Hello,

We sell accessories to guitar shops, and players of twelve-string guitars keep asking us for a capo that suits them. Most capos are too short for the wide neck, or leave some of the paired strings buzzing. Please design one for us. We expect to sell 30,000 a year.

It has to fit necks 46 to 48 mm wide and 20 to 25 mm deep, with frets and strings adding 1 to 2 mm. Fingerboards run from flat to a 400 mm radius. About 50 N on the neck sounds all twelve strings cleanly without pulling them sharp. The player should set that pressure once for a guitar and get it back every time.

It goes on and comes off between songs, with one hand and no more than 40 N from a finger or thumb. Reckon on 50,000 closings. Somebody will now and then set it twice too tight, and it must survive that.

On the guitar it must not rattle or buzz, and it must not scratch or stain a lacquered neck. It lives in sweaty hands and damp cases. There should be no loose pieces to lose.

Shut, it should fit in a space of 80 x 65 mm in the case, and be no more than 14 mm thick along the strings, so that the hand can play close to it. Please keep it under 60 g, as players notice weight on the neck.

Our factory makes small metal goods. It has turning, milling, presswork, welding, casting, forging, tube and wire bending, heat treatment, painting and plating. Outside firms supply mouldings, extrusions, laser-cut parts, springs, fasteners and turned parts.

Regards,
Purchasing, accessories

The designer's answer:

**What twelve strings and a neck ask for**

The capo must press a straight line across a 48 mm neck with 50 N, and now and then 100 N. Neck, frets and strings together are 21 to 27 mm deep. I allow about 2 mm for the squeeze of the rubber and the give of the metal, so the free gap must be adjustable from about 19 to 25 mm. The squeeze is my assumption, to be measured.

**Holding 50 N without holding it open**

A spring clamp is the simplest layout. Its force changes with neck depth, though, and cannot be set. The hand must also beat the full spring each time: 50 N at 34 mm from the pivot is 1,700 N·mm, so 40 N needs a handle over 42 mm long. In line with a 66 mm reach, that makes 108 mm against the 80 allowed.

A screw clamp can be set, but has to be set again every time it goes on.

I choose an over-centre lever. A bar lies on the strings and bends down beside the neck. A jaw hinged to its side arm carries a pad behind the neck, and a lever hinged lower down pushes the jaw up. Past dead centre, the neck's own push keeps the lever shut.

**Where the pivots and the roller go**

The pivots are 27.6 mm apart on the side arm. The pad's middle stands 24 mm in from the sleeve's root, which is half of a 48 mm neck.

The lever pushes the jaw 18.6 mm from the jaw's pivot, and the pad presses at 33 mm, so the push is 50 x 33 / 18.6 = 89 N, say 90 N. A plain nose sliding on the jaw would add about 90 x 0.2 x 18 / 46 = 7 N at the lever's tip and scrape the plating. I use an acetal roller, 7.6 mm across, running in a channel 0.3 mm wider than its tread.

The roller's axle is 14 mm from the lever's pivot, and the lever is 46 mm long. The last 2 mm of squeeze takes about 23 degrees of lever, so closing needs less than 90 x 14 x sin 23° / 46 = 11 N.

Shut at the middle setting, the roller stands about 7 degrees past centre. That leaves 90 x 14 x sin 7° = 150 N·mm holding the lever shut, or 3 N at the tip to release it. The stored squeeze then throws it open, so it needs no return spring. The tip turns away from the jaw and stands 7 mm beyond it, where a finger finds it.

**Setting the pressure once**

A screw behind the pad would turn against the lacquer or need a swivel. A hinged or sliding roller carrier would bring play that can rattle. I carry the roller on a leaf spring riveted into the lever: a hinge without play. A thumb screw through the lever props up its free end.

The thread is No. 10-32, 0.79 mm a turn. One turn lengthens the roller's radius by about 0.93 mm and closes the gap by 0.93 x 33 / 18.6 = 1.7 mm. From two turns out to one and a half in, the gap runs from 25.3 to 19.4 mm. A coil spring under the screw's head keeps the setting when the capo is off the neck.

Wound right out, a plain screw would let that spring drop off. A small ring, closed into a groove below the screw's tip, therefore stops it two and a half turns out, on a seat sunk 2.2 mm into the lever. That leaves 3 mm of thread in the lever, nearly four turns, where the roller's push makes under 10 MPa.

The roller's push passes 5 mm ahead of the screw's tip, so it tips the leaf's end forward with 90 x 5 = 450 N·mm. About 260 of this reaches the neck of the leaf, 4.5 x 0.76 mm, where it makes 600 MPa. With the screw fully in, I estimate about 1,100 MPa at the leaf's root. That calls for hardened 420 stainless, which yields at about 1,400 MPa. The ears that hold the axle run back as gussets, so that no notch sits in the bent zone.

**Quiet stops and soft faces**

A metal stop for the lever would buzz. The pad therefore has a stem through the jaw, and the stem's 4.4 mm head is the lever's bumper. Its shoulder bears on the jaw, so the lever's push does not peel the glue.

The sleeve is 57 mm long, with 3 mm of rubber toward the strings. A 400 mm radius falls away 48² / (8 x 400) = 0.7 mm over the neck's width, which the rubber has to take up. The frame's bend, left bare, could touch the neck's edge as the capo goes on. A rubber cover 1 mm thick lines its inner face and wraps halfway round its sides. A 48 mm neck centred on the pad ends at the sleeve's root, and the cover stands over 4 mm beyond that at the fingerboard's edge. The lugs of the jaw's fork reach 2.2 mm from their pivot, and the cover starts 2.9 mm from it.

All the rubber is EPDM, for sweat and ageing.

**Metal for the load, shapes for 30,000 a year**

- **Frame:** half-hard brass bar, 4.2 mm deep and 4.8 wide, bent through 110 degrees and drilled afterwards. At the bend, 50 N x 35 mm on 13 mm³ makes 135 MPa, or about 150 on the inner face, against a yield near 350. Aluminium would be lighter, but the mass limit doesn't need it, and brass bends and plates readily.
- **Jaw and lever:** forged brass, then milled and drilled. Die-cast zinc suits the volume, but the jaw's 2 mm lugs carry about 80 MPa for hours on end, and zinc creeps. The jaw is struck flat with shallow pockets. The lever is forged on its side with 3 degrees of draft.
- **Leaf:** stamped and bent soft, then hardened, because the ears' bends are too tight for hard strip.
- **Sleeve, pad, cover and roller:** the sleeve is extruded and cut to length, the pad and the curved cover compression moulded, and the roller injection moulded.

All the brass is tumbled and nickel plated.

**Pins that don't pinch**

The two pivots and the roller's axle are headed rivets with a shoulder. The hollow tail is rolled over against that shoulder, so setting it cannot squeeze the fork or the ears. The leaf's rivet is solid, because the leaf pries at its tail.

All four are stainless cold-heading steel, unplated. Plated steel would cost less, but forming the tails can crack the plating, and rust may start there.

**What we buy**

The rivets, axle, screw, ring, coil spring, roller and rubber pieces come from outside, to our drawings. Only the screw's thread is a standard size.

**Putting it together**

1. Glue the cover into the frame's bend. Snap and glue the pad into the jaw, and rivet the jaw to the frame.
2. Put the coil spring and screw into the lever. Wind the screw right in, close the ring into its groove, and wind it back. Rivet the leaf into the lever, then add the roller and its axle.
3. Rivet the lever to the frame.
4. Push the sleeve on last, wet, over the bar's chamfered end and up to the bend.

**Check against the brief**

- **Neck width:** met; the 57 mm sleeve covers 48 mm.
- **Neck depth:** to be tested, as both ends rest on my 2 mm of squeeze. At the thick end the gap reaches 25.3 mm against 25, so stiffer rubber would leave it short. At the thin end the working range stops at 19.4 mm against 19, and a last quarter turn, until the coil spring goes solid, gains about 0.4 mm. The pad's height must be matched to the squeeze once that is measured.
- **Clean sound from flat to 400 mm radius:** to be tested, as the bar is straight.
- **50 N, repeatable:** the screw keeps its setting; the force itself is to be tested. If 2 mm of squeeze makes 50 N, a neck 1 mm deeper at a higher fret adds about 25 N. One setting may not serve the whole neck, so the rubber's stiffness has to be worked out for its taper.
- **Closing force:** met by calculation, under 11 N against 40. One-handed use is to be tested.
- **50,000 closings:** to be tested. I estimate about 200,000 for the leaf.
- **Twice too tight:** to be tested. The frame reaches about 300 MPa, the jaw and lever come near yield, and the edges of the leaf's gussets yield locally. With the screw at its inner stop, the leaf's root reaches yield too. I expect it to bear this now and then, not as a habit, but a leaf that takes a set would shift the setting. Its root and gussets must be reshaped to stay below yield at 100 N, and the acetal roller's flattening calculated.
- **Size:** met; 70.4 x 57.4 mm at the middle setting, about 60 mm high with the screw two turns out, against 80 x 65, and 11.6 mm thick over the lever's rivet, against 14.
- **Mass:** met at about 52 g against 60, of which the frame is 112 mm x 19.6 mm² x 8.5 g/cm³ = 19 g.
- **No buzz, no marks:** shut, only rubber presses on the neck and strings, and the cover lines the bend down to the jaw's fork. The jaw is bare from its pivot to the pad, though, and can still touch the neck as the capo goes on. That stretch needs a rubber lining, which isn't in the model yet. Buzz, scratches and staining of lacquer are to be tested.
- **Sweat and damp:** to be tested. The rivets and axle are stainless and have no plating to crack, but whether their hollow tails roll over without splitting has to be tested too.
- **No loose pieces:** not met yet, because of the sleeve; the ring is 5.2 mm across and can't pass the 4.8 mm thread, so the screw and its coil spring stay on the lever. The sleeve can be pulled off wet, though, and must be glued on or held by a stop at the bar's end. The rest stays together in normal use.

Other weak spots: friction alone holds the sleeve, and I estimate that about 20 N slides it off wet. Glue alone holds the cover, so its bond must be proved in sweat. At the widest setting the roller is only some 4 degrees past centre; a shorter bumper must take it further. At the narrowest, the lever's tip stands just under 6 mm beyond the jaw's. Prying the open jaw against its stop strains its lugs, by how much I have yet to work out.

design.py (build123d, millimetres) builds the pieces and their assembly, and ends with product, the parts list, where each made piece names the folder of its shop programs. Its other words: bodies: what moves as one, the first standing still; joins: how the copies of a body hold; joints: a tree, each at 0 in the pose drawn; after: joints that move first; holds_by: the pair that keeps a setting, or hand, or load; flexible: thin and springy; stops: copies that meet at the end of a range; followers: pushed along until they touch; springs: their two ends; order: each copy with the way it comes from, and how far; show: about six seconds of the product at work; stands: false if it is held, hung or bolted down; set: formed after fitting; flexes: a piece that bends as the hinge; yearly: how many are made in a year; spec: the ratings, loads, sizes and flows of such a product.

FILE: design.py
"""Over-centre lever capo for a twelve-string guitar."""
from math import asin, atan2, cos, degrees, radians, sin, sqrt, tan

from build123d import *


# Frame: round-edged bar, with its origin at the lever's pivot
BAR_DEPTH, BAR_EDGE = 4.2, 0.8
BAR_WIDTH = 4.8
ARM_ANGLE, BEND_R = 70, 12
SIDE_ARM, TOP_ARM = 30.1, 56.3
ARM_END = 2.4  # beyond the lever's pivot
LEAD_IN, LEAD_ANGLE = 0.5, 30  # chamfer that takes the sleeve on
PIVOT_SPACING, PIVOT_HEIGHT = 27.6, 9.1

# Cover: lines the bend from the jaw's fork to the sleeve, between these angles round the bend's centre
COVER_THICK, COVER_FOOT, COVER_HEAD = 1, -18, 82

# Sleeve: origin on the middle line of its bore, at the end by the bend
SLEEVE_LENGTH, SLEEVE_WIDTH = 57, 9
SLEEVE_ABOVE, SLEEVE_BELOW = 3.8, 5
SLEEVE_TOP_R, SLEEVE_FOOT_R = 4, 0.5
SLEEVE_STRETCH = 0.3  # bore under the bar: the widest extrusion still grips, and it is pushed on wet

# Jaw and lever, both forged
EDGE_R = 0.6
FORK_WIDTH = BAR_WIDTH + 0.2

# Jaw and pad: origin at the centre of their curve, z through the middle of the pad
JAW_THICK, JAW_WIDTH = 3, 9
JAW_R, JAW_ARM, JAW_EYE = 33.5, 21.7, 0.7
JAW_SWEEP, JAW_NOSE = 24.3, 23.5  # degrees from the middle of the pad to the straight arm, and to the round nose
JAW_TIP, JAW_TIP_R = 15, 3.5
JAW_FORK = 11.6  # root from the pivot
CHANNEL_WIDTH, CHANNEL_DEPTH = 5.1, 0.4
CHANNEL_SWEEP, CHANNEL_RUN_OUT = 20, 8
PAD_LENGTH, PAD_WIDTH, PAD_HEIGHT, PAD_EDGE = 26.4, 6.8, 3.5, 1.1
PAD_END_TAPER, PAD_SIDE_TAPER = 15, 1
SEAT_DEPTH, SEAT_PLAY = 0.4, 0.4
BUMPER_D, BUMPER_X, BUMPER_Z = 4.4, -10.1, -33.2
STEM_D, STEM_HOLE = 3.5, 3.6  # the bumper snaps through this hole

# Lever: origin at its pivot, z along the screw; corners of the outline are (x, z, radius)
LEVER_TILT, LEVER_WIDTH, DRAFT = 9, 10, 3
LEVER_OUTLINE = [(-51.3, -3.5, 0.9), (-36, 0.7, 50), (-22.5, 1.5, 50), (-12, -0.6, 30), (-5, -3.7, 8),
                 (3.3, -3.8, 3.1), (3.3, 1.4, 3), (-6, 5.6, 20), (-37.5, 4.9, 20)]
NOSE_X, NOSE_R = -41, 6
LEVER_FORK = 4.4  # root from the pivot
CORNER_R = 2.1  # in the fork and the recesses
SCREW_X, LEAF_RIVET_X = -8.5, -29.2
RECESS_Z, RECESS_WIDTH = 3.4, 8.4  # sinks the leaf and its rivet below the lever's top
RECESSES = [(-32.3, -20.5), (-17.5, -12)]  # from and to in x, for the leaf's root and for its crank
GUIDE_WIDTH = 4  # between them, for the leaf's waist
FLAT_Z, FLAT_END = 4.2, -14.7  # the roller's housing sinks to this on the thickest neck
SPRING_SEAT_D, SPRING_SEAT_Z = 6.8, -1
RIVET_SEAT_D, RIVET_SEAT_Z = 4.6, 1.3
RING_SEAT_D, RING_SEAT_Z = 5.6, 2  # stops the screw's ring

# Leaf: origin under its rivet. The screw bends its root up and the roller bends its neck down, so its waist lies between them.
LEAF_THICK, LEAF_BEND_R = 0.76, 1.15
LEAF_TAIL, LEAF_TAIL_R, ROOT_WIDTH, WAIST_WIDTH = 3, 2.5, 8.2, 3.8
TAPER_START, WAIST_START, WAIST_END, BLEND_R = 1.2, 7.5, 12, 6
FLARE_START, FLARE, FLARE_R = 15, 0.17, 4  # the neck widens by this into the gussets
LEAF_ROOT, LEAF_RAMP, LEAF_CRANK, LEAF_NECK = 2.6, 9.5, 2.9, 0.5
LEAF_LIFT, CRANK_ANGLE, CRANK_R = 6, 14, 2
LEAF_PRELOAD = 0.8  # degrees by which the screw holds it up
HOUSING_WIDTH, AXLE_HEIGHT = 8.7, 6
EAR_BACK, EAR_FRONT = 3.6, 2.5  # along the leaf from the axle
GUSSET_BACK = 7.7  # the ears' wide bends leave a narrow floor, so they run on past the screw, and the crank lies behind them
GUSSET_EDGE = [(-GUSSET_BACK, 0), (-6.7, 19), (-5.2, 52), (-EAR_BACK, 90)]  # from the axle, and degrees of the bend that stand there
EAR_TOP_BACK, EAR_TOP_FRONT, EAR_HEIGHT, EAR_R, EAR_ROOT_R = 1.7, 2.1, 8.2, 2, 1

# Roller
ROLLER_D, ROLLER_EDGE, HUB_D = 7.6, 0.7, 5.4
TREAD_WIDTH, HUB_WIDTH, ROLLER_BORE = 4.8, 6.8, 2.2

# Screw, No. 10-32 UNF: origin under its knob
THREAD_D, PITCH = 4.83, 25.4 / 32
SCREW_LENGTH = 12.6
BLANK_D = 4.2  # rolled on this, the thread is class 2A once plated
SCREW_NECK, TIP_R = 1.2, 2.5  # the unrolled neck and the domed tip
KNOB_D, KNOB_HEIGHT, KNOB_EDGE = 9.6, 3.4, 0.7
KNURLS, KNURL_DEPTH = 30, 0.35  # straight knurl of 1 mm pitch, with 90 degree grooves
SPRING_D, SPRING_WIRE = 6.5, 0.7

# Ring: closed into a groove below the screw's dome, it keeps the screw in the lever
RING_D, RING_HEIGHT, RING_GAP = 5.2, 0.6, 0.4
GROOVE_D, GROOVE_LAND = 3.6, 0.25

# Rivets: heads are (diameter, height)
SMALL_HEAD, LARGE_HEAD = (2.6, 0.8), (4.4, 1.2)
JAW_SHANK, LEVER_SHANK, AXLE_SHANK, LEAF_SHANK, RIVET_PLAY = 1.7, 2.5, 2, 2, 0.1
UPSET_D, UPSET_HEIGHT, UPSET_EDGE = 3.2, 0.8, 0.3  # the leaf rivet's solid tail
LEAF_GRIP = RECESS_Z + LEAF_THICK - RIVET_SEAT_Z

# Pivots are clinched against a shoulder, so that no fork is pinched: shank, head, width over the fork and in it
RIVET_STEP = 0.5  # shank less tail
HOLLOW_D, HOLLOW_DEPTH, CLINCH_D, CLINCH_HEIGHT = 0.6, 0.15, 1.6, 0.2  # in tail diameters
JAW_RIVET = (JAW_SHANK, *SMALL_HEAD, JAW_WIDTH, FORK_WIDTH)
LEVER_RIVET = (LEVER_SHANK, *LARGE_HEAD, LEVER_WIDTH, FORK_WIDTH)
AXLE = (AXLE_SHANK, *LARGE_HEAD, HOUSING_WIDTH, HOUSING_WIDTH - 2 * LEAF_THICK)

ACROSS = Rot(90, 0, 0)
FROM_LEFT, FROM_BELOW = (Align.MIN, Align.CENTER), (Align.CENTER, Align.MIN)
HANGING = (Align.CENTER, Align.CENTER, Align.MAX)


def polar(length, angle):
    """A step in the side view, at an angle above +x."""
    return Vector(length * cos(radians(angle)), 0, length * sin(radians(angle)))


def section_at(point, angle):
    """The plane across a path that runs through the point at that angle."""
    return Plane(point, x_dir=(0, 1, 0), z_dir=polar(1, angle))


def pivot_holes(shank):
    """Diameters in the far lug, for the tail, and in the near lug, for the shank."""
    return round(shank - RIVET_STEP + RIVET_PLAY, 2), round(shank + RIVET_PLAY, 2)


# Places in the frame
JAW_PIVOT = polar(PIVOT_SPACING, ARM_ANGLE)
BAR_START, BEND_START = polar(-ARM_END, ARM_ANGLE), polar(SIDE_ARM, ARM_ANGLE)
BEND_END = BEND_START + polar(BEND_R, ARM_ANGLE + 90) + polar(BEND_R, 90)
BEND_CENTRE = BEND_END - polar(BEND_R, 90)

# Places in the jaw
JAW_KNEE = polar(JAW_R, JAW_SWEEP - 90)
JAW_HOLE = JAW_KNEE + polar(JAW_ARM, JAW_SWEEP)
SEAT_R = JAW_R - JAW_THICK / 2 + SEAT_DEPTH
CHANNEL_R = JAW_R + JAW_THICK / 2 - CHANNEL_DEPTH

# Places in the leaf: its middle line from the tail to below the axle, its edge as (x, y, radius), and the outline of an ear
LEAF_LINE = [Vector(-LEAF_TAIL, 0, LEAF_THICK / 2)]
LEAF_LEGS = [(LEAF_TAIL + LEAF_ROOT, 0), (LEAF_RAMP, LEAF_LIFT), (LEAF_CRANK, LEAF_LIFT + CRANK_ANGLE), (LEAF_NECK + GUSSET_BACK, LEAF_LIFT)]
for leg in LEAF_LEGS:
    LEAF_LINE.append(LEAF_LINE[-1] + polar(*leg))
HOUSING = Location(LEAF_LINE[-1] + polar(LEAF_THICK / 2, LEAF_LIFT - 90), (0, -LEAF_LIFT, 0))
EAR_ROOT = LEAF_BEND_R + LEAF_THICK
NECK_WIDTH = HOUSING_WIDTH - 2 * EAR_ROOT
LEAF_EDGE = [(-LEAF_TAIL, ROOT_WIDTH / 2, LEAF_TAIL_R), (TAPER_START, ROOT_WIDTH / 2, BLEND_R), (WAIST_START, WAIST_WIDTH / 2, BLEND_R),
             (WAIST_END, WAIST_WIDTH / 2, BLEND_R), (FLARE_START, NECK_WIDTH / 2 - FLARE, FLARE_R)]
GUSSET_START = LEAF_LINE[-1].X + LEAF_LINE[-1].Z * tan(radians(LEAF_LIFT)) - GUSSET_BACK / cos(radians(LEAF_LIFT))
EAR = [(EAR_FRONT, EAR_ROOT), (EAR_TOP_FRONT, EAR_HEIGHT), (-EAR_TOP_BACK, EAR_HEIGHT), (-EAR_BACK, EAR_ROOT)]

# The screw's thread ends at the ring's groove, just below its dome
DOME_START = SCREW_LENGTH - TIP_R + sqrt(TIP_R**2 - (BLANK_D / 2) ** 2)
GROOVE_END = DOME_START - GROOVE_LAND
THREAD_END = GROOVE_END - RING_HEIGHT

# The shut pose: the screw's dome touches the housing's floor, and the jaw lies on the roller
FRAME_AT = Pos(0, 0, PIVOT_HEIGHT)
LEVER_AT = FRAME_AT * Rot(0, LEVER_TILT, 0)
LEAF_IN_LEVER = Pos(LEAF_RIVET_X, 0, RECESS_Z)
LEAF_AT = LEVER_AT * LEAF_IN_LEVER
ROLLER_AT = LEAF_AT * HOUSING * Pos(0, 0, AXLE_HEIGHT)
UNDER_FLOOR = (LEAF_IN_LEVER * HOUSING * Pos(0, 0, -TIP_R)).position
KNOB_Z = UNDER_FLOOR.Z + (SCREW_X - UNDER_FLOOR.X) * tan(radians(LEAF_LIFT)) + TIP_R - SCREW_LENGTH
SCREW_AT = LEVER_AT * Pos(SCREW_X, 0, KNOB_Z)
SPRING_LENGTH = SPRING_SEAT_Z - KNOB_Z
JAW_PIVOT_AT = FRAME_AT * Pos(JAW_PIVOT)
REACH = JAW_PIVOT_AT.position - ROLLER_AT.position
JAW_ANGLE = degrees(atan2(REACH.Z, REACH.X) - asin((ROLLER_D / 2 + CHANNEL_R - JAW_R) / REACH.length))
JAW_AT = JAW_PIVOT_AT * Rot(0, JAW_SWEEP - JAW_ANGLE, 0) * Pos(-JAW_HOLE)


def make_frame():
    with BuildPart() as frame:
        with BuildLine() as path:
            Line(BAR_START, BEND_START)
            TangentArc(BEND_START, BEND_END, tangent=polar(1, ARM_ANGLE))
            Line(BEND_END, BEND_END + polar(TOP_ARM, 180))
        with BuildSketch(section_at(BAR_START, ARM_ANGLE)):
            RectangleRounded(BAR_WIDTH, BAR_DEPTH, BAR_EDGE)
        sweep(path=path.line)
        tip = frame.faces().sort_by(Axis.X)[0]
        chamfer(tip.edges(), LEAD_IN, angle=90 - LEAD_ANGLE, reference=tip)
        with Locations(ACROSS):
            Hole((LEVER_SHANK + RIVET_PLAY) / 2)
        with Locations(Pos(JAW_PIVOT) * ACROSS):
            Hole((JAW_SHANK + RIVET_PLAY) / 2)
    return frame.part


def make_cover():
    """Lines the inside of the frame's bend, and shares the frame's origin."""
    start, end = BEND_CENTRE + polar(BEND_R, COVER_FOOT), BEND_CENTRE + polar(BEND_R, COVER_HEAD)
    with BuildPart() as cover:
        with BuildLine() as path:
            TangentArc(start, end, tangent=polar(1, COVER_FOOT + 90))
        with BuildSketch(section_at(start, COVER_FOOT + 90)):
            RectangleRounded(BAR_WIDTH + 2 * COVER_THICK, BAR_DEPTH + 2 * COVER_THICK, BAR_EDGE + COVER_THICK)
            Rectangle(2 * BAR_WIDTH, BAR_DEPTH, align=FROM_BELOW, mode=Mode.INTERSECT)
        sweep(path=path.line)
        add(make_frame(), mode=Mode.SUBTRACT)
    return cover.part


def sleeve_section():
    with BuildSketch() as section:
        with Locations((0, -SLEEVE_BELOW)):
            Rectangle(SLEEVE_WIDTH, SLEEVE_BELOW + SLEEVE_ABOVE, align=FROM_BELOW)
        fillet(section.vertices().group_by(Axis.Y)[-1], SLEEVE_TOP_R)
        fillet(section.vertices().group_by(Axis.Y)[0], SLEEVE_FOOT_R)
        RectangleRounded(BAR_WIDTH - SLEEVE_STRETCH, BAR_DEPTH - SLEEVE_STRETCH, BAR_EDGE, mode=Mode.SUBTRACT)
    return section.sketch


def make_sleeve():
    with BuildPart() as sleeve:
        with BuildSketch(Plane.YZ):
            add(sleeve_section())
        extrude(amount=-SLEEVE_LENGTH)
    return sleeve.part


def make_jaw_forging():
    """Struck flat; the narrow band between its rounded edges is where the flash is trimmed."""
    with BuildPart() as seat:  # for the pad
        with BuildSketch():
            SlotOverall(PAD_LENGTH + SEAT_PLAY, PAD_WIDTH + SEAT_PLAY)
        extrude(amount=-JAW_R)
        Cylinder(SEAT_R, JAW_WIDTH, rotation=ACROSS, mode=Mode.INTERSECT)
    with BuildPart() as jaw:
        with BuildSketch(Plane.XZ):
            with BuildLine() as middle:
                CenterArc((0, 0), JAW_R, JAW_SWEEP - 90, -JAW_SWEEP - JAW_NOSE)
                PolarLine((JAW_KNEE.X, JAW_KNEE.Z), JAW_ARM + JAW_EYE, JAW_SWEEP)
            SlotArc(middle.wire(), JAW_THICK)
        extrude(amount=JAW_WIDTH, both=True)
        with BuildSketch():
            with Locations((-JAW_TIP, 0)):
                RectangleRounded(2 * JAW_R, JAW_WIDTH, JAW_TIP_R, align=FROM_LEFT)
        extrude(amount=-2 * JAW_R, mode=Mode.INTERSECT)
        fillet(jaw.faces().filter_by(Axis.Y).edges().filter_by(GeomType.CIRCLE), EDGE_R)
        add(seat.part, mode=Mode.SUBTRACT)

        # The roller's channel starts in the fork and runs out below the pad
        knee = polar(CHANNEL_R, JAW_SWEEP - 90)
        start = knee + polar(JAW_ARM - JAW_FORK + FORK_WIDTH, JAW_SWEEP)
        with BuildLine(Plane.XZ) as channel:
            Line(start, knee)
            curve = CenterArc((0, 0), CHANNEL_R, JAW_SWEEP - 90, -CHANNEL_SWEEP)
            PolarLine(curve @ 1, CHANNEL_RUN_OUT, JAW_SWEEP - CHANNEL_SWEEP + 180)
        with BuildSketch(section_at(start, JAW_SWEEP + 180)):
            RectangleRounded(CHANNEL_WIDTH, JAW_THICK, ROLLER_EDGE, align=FROM_BELOW)
        sweep(path=channel.line, mode=Mode.SUBTRACT)
    return jaw.part


def make_jaw():
    with BuildPart() as jaw:
        add(make_jaw_forging())
        with BuildSketch():
            with Locations((JAW_HOLE.X, 0)):
                SlotOverall(2 * JAW_FORK, FORK_WIDTH)
        extrude(amount=-2 * JAW_R, mode=Mode.SUBTRACT)
        with Locations((BUMPER_X, 0, -JAW_R)):
            Hole(STEM_HOLE / 2)
        with Locations(Pos(JAW_HOLE) * ACROSS):
            CounterBoreHole(*[d / 2 for d in pivot_holes(JAW_SHANK)], 0)
    return jaw.part


def make_pad():
    ends_z = -sqrt(SEAT_R**2 - (PAD_LENGTH / 2) ** 2)
    with BuildPart() as bumper:
        with Locations((BUMPER_X, 0, BUMPER_Z)):
            Sphere(BUMPER_D / 2)
        Cylinder(JAW_R + JAW_THICK / 2, JAW_WIDTH, rotation=ACROSS, mode=Mode.SUBTRACT)
    with BuildPart() as pad:
        for z in (-JAW_R, ends_z + 2 * PAD_HEIGHT):
            with BuildSketch(Plane.XY.offset(z)):
                SlotOverall(PAD_LENGTH - 2 * (z - ends_z) * tan(radians(PAD_END_TAPER)),
                            PAD_WIDTH - 2 * (z + SEAT_R) * tan(radians(PAD_SIDE_TAPER)))
        loft()
        Cylinder(SEAT_R - SEAT_DEPTH - PAD_HEIGHT, JAW_WIDTH, rotation=ACROSS, mode=Mode.SUBTRACT)
        fillet(pad.faces().sort_by(Axis.Z)[-1].edges(), PAD_EDGE)
        Cylinder(SEAT_R, JAW_WIDTH, rotation=ACROSS, mode=Mode.INTERSECT)

        # The stem passes through the jaw. Its head bears on the jaw's underside, and is the lever's bumper.
        with BuildSketch(Plane.XY.offset(BUMPER_Z - BUMPER_D / 4)):
            with Locations((BUMPER_X, 0)):
                Circle(STEM_D / 2)
        extrude(amount=JAW_THICK + PAD_HEIGHT)
        add(bumper.part)
    return pad.part


def make_lever_forging():
    """Forged on its side, with draft both ways from its middle."""
    with BuildPart() as lever:
        with BuildSketch(Plane.XZ) as side:
            Polygon(*[(x, z) for x, z, _ in LEVER_OUTLINE], align=None)
            for x, z, radius in LEVER_OUTLINE:
                fillet(side.vertices().sort_by_distance((x, z, 0))[0], radius)
        extrude(amount=LEVER_WIDTH)
        draft(lever.faces().filter_by(Axis.Y, reverse=True), Plane.XZ, DRAFT)
        with BuildSketch():
            with Locations((NOSE_X - NOSE_R, -LEVER_WIDTH / 2)):
                RectangleRounded(-2 * NOSE_X, 3 * NOSE_R, NOSE_R, align=Align.MIN)
        extrude(amount=LEVER_WIDTH, both=True, mode=Mode.INTERSECT)
        fillet(lever.faces().sort_by(Axis.Y)[0].edges().filter_by(GeomType.CIRCLE), EDGE_R)
        mirror(about=Plane.XZ)
    return lever.part


def make_lever():
    with BuildPart() as lever:
        add(make_lever_forging())
        with BuildSketch():
            with Locations((-LEVER_FORK, 0)):
                RectangleRounded(3 * LEVER_FORK, FORK_WIDTH, CORNER_R, align=FROM_LEFT)
        extrude(amount=LEVER_WIDTH, both=True, mode=Mode.SUBTRACT)
        with BuildSketch(Plane.XY.offset(RECESS_Z)):
            for start, end in RECESSES:
                with Locations((start, 0)):
                    RectangleRounded(end - start, RECESS_WIDTH, CORNER_R, align=FROM_LEFT)
            with Locations((LEAF_RIVET_X, 0)):
                Rectangle(FLAT_END - LEAF_RIVET_X, GUIDE_WIDTH, align=FROM_LEFT)
        extrude(amount=LEVER_WIDTH, mode=Mode.SUBTRACT)
        with BuildSketch(Plane.XY.offset(FLAT_Z)):
            Rectangle(-2 * FLAT_END, RECESS_WIDTH)
        extrude(amount=LEVER_WIDTH, mode=Mode.SUBTRACT)
        with BuildSketch(Plane.XY.offset(RING_SEAT_Z)):
            with Locations((SCREW_X, 0)):
                Circle(RING_SEAT_D / 2)
        extrude(amount=LEVER_WIDTH, mode=Mode.SUBTRACT)
        with Locations((SCREW_X, 0, SPRING_SEAT_Z)):
            Cylinder(SPRING_SEAT_D / 2, LEVER_WIDTH, align=HANGING, mode=Mode.SUBTRACT)
            Hole(THREAD_D / 2)
        with Locations((LEAF_RIVET_X, 0, RIVET_SEAT_Z)):
            Cylinder(RIVET_SEAT_D / 2, LEVER_WIDTH, align=HANGING, mode=Mode.SUBTRACT)
            Hole((LEAF_SHANK + RIVET_PLAY) / 2)
        with Locations(ACROSS):
            CounterBoreHole(*[d / 2 for d in pivot_holes(LEVER_SHANK)], 0)
    return lever.part

def make_leaf():
    """A cranked leaf spring whose free end has two ears for the roller."""
    with BuildPart() as run_out:
        for x, angle in GUSSET_EDGE:
            with BuildSketch(Plane.YZ.offset(x)):
                with Locations((NECK_WIDTH / 2, EAR_ROOT)):
                    Rectangle(2 * EAR_ROOT, 2 * EAR_ROOT, rotation=angle, align=(Align.MIN, Align.MAX))
        loft()
        mirror(about=Plane.XZ)
    with BuildPart() as housing:
        with BuildSketch(Plane.YZ) as channel:
            Rectangle(HOUSING_WIDTH, EAR_HEIGHT, align=FROM_BELOW)
            fillet(channel.vertices().group_by(Axis.Y)[0], EAR_ROOT)
            with Locations((0, LEAF_THICK)):
                RectangleRounded(HOUSING_WIDTH - 2 * LEAF_THICK, 2 * EAR_HEIGHT, LEAF_BEND_R, align=FROM_BELOW, mode=Mode.SUBTRACT)
        extrude(amount=GUSSET_BACK, both=True)
        with BuildSketch(Plane.XZ) as ear:
            Polygon((-GUSSET_BACK, 0), (EAR_FRONT, 0), *EAR, (-GUSSET_BACK, EAR_ROOT), align=None)
            fillet(ear.vertices().group_by(Axis.Y)[-1], EAR_R)
        extrude(amount=HOUSING_WIDTH, both=True, mode=Mode.INTERSECT)

        # Each ear's bend runs out backward as a gusset, whose edge winds down into the neck's without a notch
        add(run_out.part, mode=Mode.SUBTRACT)
        fillet(housing.edges().sort_by_distance((-EAR_BACK, 0, EAR_ROOT)).filter_by(Axis.Y)[:2], EAR_ROOT_R)
        with Locations(Pos(0, 0, AXLE_HEIGHT) * ACROSS):
            CounterBoreHole(*[d / 2 for d in pivot_holes(AXLE_SHANK)], 0)
    with BuildPart() as leaf:
        with BuildLine() as middle:
            FilletPolyline(*LEAF_LINE, radius=CRANK_R + LEAF_THICK / 2)
        with BuildSketch(section_at(LEAF_LINE[0], 0)):
            Rectangle(ROOT_WIDTH, LEAF_THICK)
        sweep(path=middle.line)
        with BuildSketch() as plan:
            Polygon((-LEAF_TAIL, 0), (GUSSET_START, 0), (GUSSET_START, NECK_WIDTH / 2), *[(x, y) for x, y, _ in LEAF_EDGE[::-1]], align=None)
            for x, y, radius in LEAF_EDGE:
                fillet(plan.vertices().sort_by_distance((x, y, 0))[0], radius)
            mirror(about=Plane.XZ)
        extrude(amount=EAR_HEIGHT, dir=polar(1, 90 + LEAF_LIFT), mode=Mode.INTERSECT)
        Hole((LEAF_SHANK + RIVET_PLAY) / 2)
        add(HOUSING * housing.part)
    return leaf.part


def make_roller():
    with BuildPart() as roller:
        Cylinder(ROLLER_D / 2, TREAD_WIDTH)
        fillet(roller.edges().filter_by(GeomType.CIRCLE), ROLLER_EDGE)
        Cylinder(HUB_D / 2, HUB_WIDTH)
        Hole(ROLLER_BORE / 2)
    return roller.part


def make_screw():
    with BuildPart() as screw:
        Cylinder(KNOB_D / 2, KNOB_HEIGHT, align=HANGING)
        fillet(screw.edges().filter_by(GeomType.CIRCLE), KNOB_EDGE)
        with BuildSketch():
            with PolarLocations(KNOB_D / 2, KNURLS):
                Polygon((0, -KNURL_DEPTH), (0, KNURL_DEPTH), (-KNURL_DEPTH, 0), align=None)
        extrude(amount=-KNOB_HEIGHT, mode=Mode.SUBTRACT)
        with BuildSketch(Plane.XZ):
            with BuildLine():
                Polyline((0, SCREW_LENGTH), (0, 0), (BLANK_D / 2, 0), (BLANK_D / 2, SCREW_NECK), (THREAD_D / 2, SCREW_NECK),
                         (THREAD_D / 2, THREAD_END), (GROOVE_D / 2, THREAD_END), (GROOVE_D / 2, GROOVE_END),
                         (BLANK_D / 2, GROOVE_END), (BLANK_D / 2, DOME_START))
                TangentArc((0, SCREW_LENGTH), (BLANK_D / 2, DOME_START), tangent=(1, 0))
            make_face()
        revolve(axis=Axis.Z)
    return screw.part


def make_coil_spring():
    with BuildPart() as spring:
        with BuildSketch():
            Circle(SPRING_D / 2)
            Circle(SPRING_D / 2 - SPRING_WIRE, mode=Mode.SUBTRACT)
        extrude(amount=SPRING_LENGTH)
    return spring.part


def make_ring():
    """As closed into the screw's groove."""
    with BuildPart() as ring:
        with BuildSketch():
            Circle(RING_D / 2)
            Circle(GROOVE_D / 2, mode=Mode.SUBTRACT)
            Rectangle(RING_D, RING_GAP, align=FROM_LEFT, mode=Mode.SUBTRACT)
        extrude(amount=RING_HEIGHT)
    return ring.part

def make_pivot(shank, head_d, head_height, grip, fork):
    """A shoulder rivet as set: the head stands on z = 0, and the hollow tail is rolled over at z = -grip."""
    d, shoulder = shank - RIVET_STEP, -(grip + fork) / 2
    floor, end = HOLLOW_DEPTH * d - grip, -CLINCH_HEIGHT * d - grip
    with BuildPart() as rivet:
        with BuildSketch(Plane.XZ) as half:
            with BuildLine():
                Polyline((0, head_height), (0, floor), (HOLLOW_D * d / 2, floor), (HOLLOW_D * d / 2, end), (CLINCH_D * d / 2, end),
                         (CLINCH_D * d / 2, -grip), (d / 2, -grip), (d / 2, shoulder), (shank / 2, shoulder), (shank / 2, 0), (head_d / 2, 0))
                TangentArc((0, head_height), (head_d / 2, 0), tangent=(1, 0))
            make_face()
            fillet(half.vertices().group_by(Axis.Y)[0], 0.75 * CLINCH_HEIGHT * d)
        revolve(axis=Axis.Z)
    return rivet.part


def make_jaw_rivet():
    return make_pivot(*JAW_RIVET)


def make_lever_rivet():
    return make_pivot(*LEVER_RIVET)


def make_axle():
    return make_pivot(*AXLE)


def make_leaf_rivet():
    """Solid, as the leaf pries at its tail."""
    (head_d, head_height), end = LARGE_HEAD, -LEAF_GRIP - UPSET_HEIGHT
    with BuildPart() as rivet:
        with BuildSketch(Plane.XZ) as half:
            with BuildLine():
                Polyline((0, head_height), (0, end), (UPSET_D / 2, end), (UPSET_D / 2, -LEAF_GRIP),
                         (LEAF_SHANK / 2, -LEAF_GRIP), (LEAF_SHANK / 2, 0), (head_d / 2, 0))
                TangentArc((0, head_height), (head_d / 2, 0), tangent=(1, 0))
            make_face()
            fillet(half.vertices().group_by(Axis.Y)[0].sort_by(Axis.X)[-1], UPSET_EDGE)
        revolve(axis=Axis.Z)
    return rivet.part


if __name__ == "__main__":
    assembly = Compound(children=[
        FRAME_AT * make_frame(),  # Frame-1
        FRAME_AT * Pos(0, 0, BEND_END.Z) * make_sleeve(),  # Sleeve-1
        FRAME_AT * make_cover(),  # Cover-1
        JAW_AT * make_jaw(),  # Jaw-1
        JAW_AT * make_pad(),  # Pad-1
        JAW_PIVOT_AT * ACROSS * Pos(0, 0, JAW_WIDTH / 2) * make_jaw_rivet(),  # Jaw rivet-1
        LEVER_AT * make_lever(),  # Lever-1
        LEVER_AT * ACROSS * Pos(0, 0, LEVER_WIDTH / 2) * make_lever_rivet(),  # Lever rivet-1
        LEAF_AT * make_leaf(),  # Leaf-1
        LEVER_AT * Location((LEAF_RIVET_X, 0, RIVET_SEAT_Z), (180, 0, 0)) * make_leaf_rivet(),  # Leaf rivet-1
        ROLLER_AT * ACROSS * make_roller(),  # Roller-1
        ROLLER_AT * ACROSS * Pos(0, 0, HOUSING_WIDTH / 2) * make_axle(),  # Axle-1
        SCREW_AT * make_screw(),  # Screw-1
        SCREW_AT * make_coil_spring(),  # Coil spring-1
        SCREW_AT * Pos(0, 0, THREAD_END) * make_ring(),  # Ring-1
    ])

# Shut, the roller stands 7 degrees past dead centre, so the neck's push holds the lever on the bumper.
LEVER_OPEN, JAW_OPEN, JAW_SHUT = 178.7, 28.3, -25.8
# From two turns out to one and a half in, the screw sets gaps of 25.3 to 19.4 mm: necks 25 to 20 mm deep, with frets and strings.
# A quarter turn further in, its spring is solid and stops it; clamped there, the leaf's root is at 0.8 of its yield stress.
# Two and a half turns out, its ring stops it.
SCREW_OFF, SCREW_IN = -360 * (KNOB_Z + THREAD_END - RING_SEAT_Z) / PITCH, 540
# The leaf bends both ways. It is free a third of a turn out; beyond that the closing jaw presses it down on the screw.
LEAF_DOWN, LEAF_UP = -5.6, 3.8
CLAMP_FORCE = 50
SCREW_AXIS, SIDEWAYS = LEVER_AT.z_axis.direction, [0, -1, 0]

product = {
    "name": "Twelve-string guitar capo",
    "yearly": 30000,
    "pieces": {
        "Frame": {"folder": "frame", "material": "brass C260", "finish": "nickel"},
        "Sleeve": {"folder": "sleeve", "material": "rubber EPDM", "finish": "black rubber"},
        "Cover": {"folder": "cover", "material": "rubber EPDM", "finish": "black rubber"},
        "Jaw": {"folder": "jaw", "material": "brass CW617N", "finish": "nickel"},
        "Pad": {"folder": "pad", "material": "rubber EPDM", "finish": "black rubber"},
        "Lever": {"folder": "lever", "material": "brass CW617N", "finish": "nickel",
                  "threads": [{"male": False, "d": THREAD_D, "pitch": PITCH, "from": [SCREW_X, 0, SPRING_SEAT_Z], "to": [SCREW_X, 0, RING_SEAT_Z]}]},
        "Leaf": {"folder": "leaf", "material": "stainless steel 420", "finish": "stainless steel", "flexible": True},
        "Roller": {"folder": "roller", "material": "acetal (POM)", "finish": "black plastic"},
        "Screw": {"folder": "screw", "material": "cold-heading steel C10C", "finish": "nickel",
                  "threads": [{"male": True, "d": THREAD_D, "pitch": PITCH, "from": [0, 0, SCREW_NECK], "to": [0, 0, THREAD_END]}]},
        "Coil spring": {"folder": "coil_spring", "material": "stainless steel 304", "finish": "stainless steel"},
        "Ring": {"folder": "ring", "material": "stainless steel 304", "finish": "stainless steel", "set": True},
        "Jaw rivet": {"folder": "jaw_rivet", "material": "stainless steel 304Cu", "finish": "stainless steel", "set": True},
        "Lever rivet": {"folder": "lever_rivet", "material": "stainless steel 304Cu", "finish": "stainless steel", "set": True},
        "Leaf rivet": {"folder": "leaf_rivet", "material": "stainless steel 304Cu", "finish": "stainless steel", "set": True},
        "Axle": {"folder": "axle", "material": "stainless steel 304Cu", "finish": "stainless steel", "set": True},
    },
    "bodies": {
        "frame": ["Frame-1", "Sleeve-1", "Cover-1"],
        "jaw": ["Jaw-1", "Pad-1", "Jaw rivet-1"],
        "lever": ["Lever-1", "Lever rivet-1", "Leaf rivet-1", "Coil spring-1"],
        "leaf": ["Leaf-1", "Axle-1"],
        "roller": ["Roller-1"],
        "screw": ["Screw-1", "Ring-1"],
    },
    "joins": [["Cover-1", "Frame-1", "glue"], ["Ring-1", "Screw-1", "stake"], ["Sleeve-1", "Frame-1", "press"], ["Pad-1", "Jaw-1", "glue"], ["Pad-1", "Jaw-1", "snap"],
              ["Jaw rivet-1", "Jaw-1", "stake"], ["Lever rivet-1", "Lever-1", "stake"], ["Leaf rivet-1", "Leaf-1", "stake"], ["Axle-1", "Leaf-1", "stake"]],
    "joints": [
        {"name": "lever", "type": "hinge", "on": "frame", "moves": "lever", "at": FRAME_AT.position, "axis": SIDEWAYS,
         "range": [0, LEVER_OPEN],  # the screw moves its shut end by up to 8 degrees either way
         "holds_by": "hand"},  # it swings freely only off the neck; on one it is locked past centre against the bumper
        {"name": "screw", "type": "screw", "on": "lever", "moves": "screw", "at": SCREW_AT.position, "axis": SCREW_AXIS,
         "pitch": PITCH, "range": [SCREW_OFF, SCREW_IN], "holds_by": ["Coil spring-1", "Screw-1"],
         "after": {"lever": 40}},  # it is set with the lever open, though nothing bars it when shut
        {"name": "leaf", "type": "hinge", "on": "lever", "moves": "leaf", "at": (LEAF_AT * Pos(LEAF_LINE[1])).position, "axis": SIDEWAYS,
         "range": [LEAF_DOWN, LEAF_UP], "flexes": "Leaf-1"},  # it bends all along its taper and waist, not at one line
        {"name": "roller", "type": "hinge", "on": "leaf", "moves": "roller", "at": ROLLER_AT.position, "axis": SIDEWAYS},
        {"name": "jaw", "type": "hinge", "on": "frame", "moves": "jaw", "at": JAW_PIVOT_AT.position, "axis": SIDEWAYS,
         "range": [JAW_SHUT, JAW_OPEN]},
    ],
    "followers": [{"joint": "leaf", "between": ["Leaf-1", "Screw-1"], "toward": -1},  # by its own spring, then by the jaw's push
                  {"joint": "jaw", "between": ["Jaw-1", "Roller-1"], "toward": 1}],
    "stops": [{"joint": "lever", "at": 0, "between": ["Lever-1", "Pad-1"]},
              {"joint": "screw", "at": SCREW_OFF, "between": ["Ring-1", "Lever-1"]},
              {"joint": "lever", "at": LEVER_OPEN, "between": ["Screw-1", "Frame-1"]},
              {"joint": "leaf", "at": LEAF_DOWN, "between": ["Leaf-1", "Lever-1"]},
              {"joint": "jaw", "at": JAW_OPEN, "between": ["Jaw-1", "Frame-1"]},
              {"joint": "jaw", "at": JAW_SHUT, "between": ["Pad-1", "Sleeve-1"]}],
    "springs": [{"copy": "Coil spring-1", "from": ["screw", SCREW_AT.position], "to": ["lever", (SCREW_AT * Pos(0, 0, SPRING_LENGTH)).position]}],
    "order": [
        {"put": ["Frame-1"]},
        {"put": ["Cover-1"], "from": polar(1, 180 + (COVER_FOOT + COVER_HEAD) / 2), "travel": 10},
        {"group": "jaw", "steps": [{"put": ["Jaw-1"]}, {"put": ["Pad-1"], "from": JAW_AT.z_axis.direction, "travel": 10}]},
        {"put": ["@jaw"], "from": polar(1, 180 + JAW_ANGLE), "travel": 15},
        {"put": ["Jaw rivet-1"], "from": SIDEWAYS, "travel": 15},
        {"group": "lever", "steps": [
            {"put": ["Lever-1"]},
            {"put": ["Coil spring-1"], "from": -SCREW_AXIS, "travel": 10},
            {"put": ["Screw-1"], "from": -SCREW_AXIS, "travel": 15},
            {"put": ["Ring-1"], "from": SCREW_AXIS, "travel": 10},
            {"put": ["Leaf-1"], "from": SCREW_AXIS, "travel": 10},
            {"put": ["Leaf rivet-1"], "from": -SCREW_AXIS, "travel": 10},
            {"put": ["Roller-1"], "from": SCREW_AXIS, "travel": 10},
            {"put": ["Axle-1"], "from": SIDEWAYS, "travel": 15}]},
        {"put": ["@lever"], "from": polar(1, 180 + ARM_ANGLE), "travel": 20},
        {"put": ["Lever rivet-1"], "from": SIDEWAYS, "travel": 15},
        {"put": ["Sleeve-1"], "from": [-1, 0, 0], "travel": 60},
    ],
    "show": [{"move": {"lever": 100}, "seconds": 1.3}, {"move": {"lever": 0}, "seconds": 1.3}, {"move": {"lever": 40}, "seconds": 0.6},
             {"move": {"screw": SCREW_IN}, "seconds": 1.1}, {"move": {"screw": 0}, "seconds": 1}, {"move": {"lever": 0}, "seconds": 0.7}],
    "stands": False,
    "spec": {"size": [70, None, 57], "grams": 52,
             # The clamping force builds up only in the last few degrees of the jaw's travel
             "work": [{"drive": "lever", "by": "finger", "out": "jaw", "travel": 28, "newtons": CLAMP_FORCE * JAW_HOLE.X}],
             "loads": [{"on": "Pad-1", "newtons": CLAMP_FORCE, "way": [0, 0, -1], "at": (JAW_AT * Pos(0, 0, SEAT_DEPTH + PAD_HEIGHT - SEAT_R)).position},
                       {"on": "Sleeve-1", "newtons": CLAMP_FORCE, "way": [0, 0, 1]}]},
}
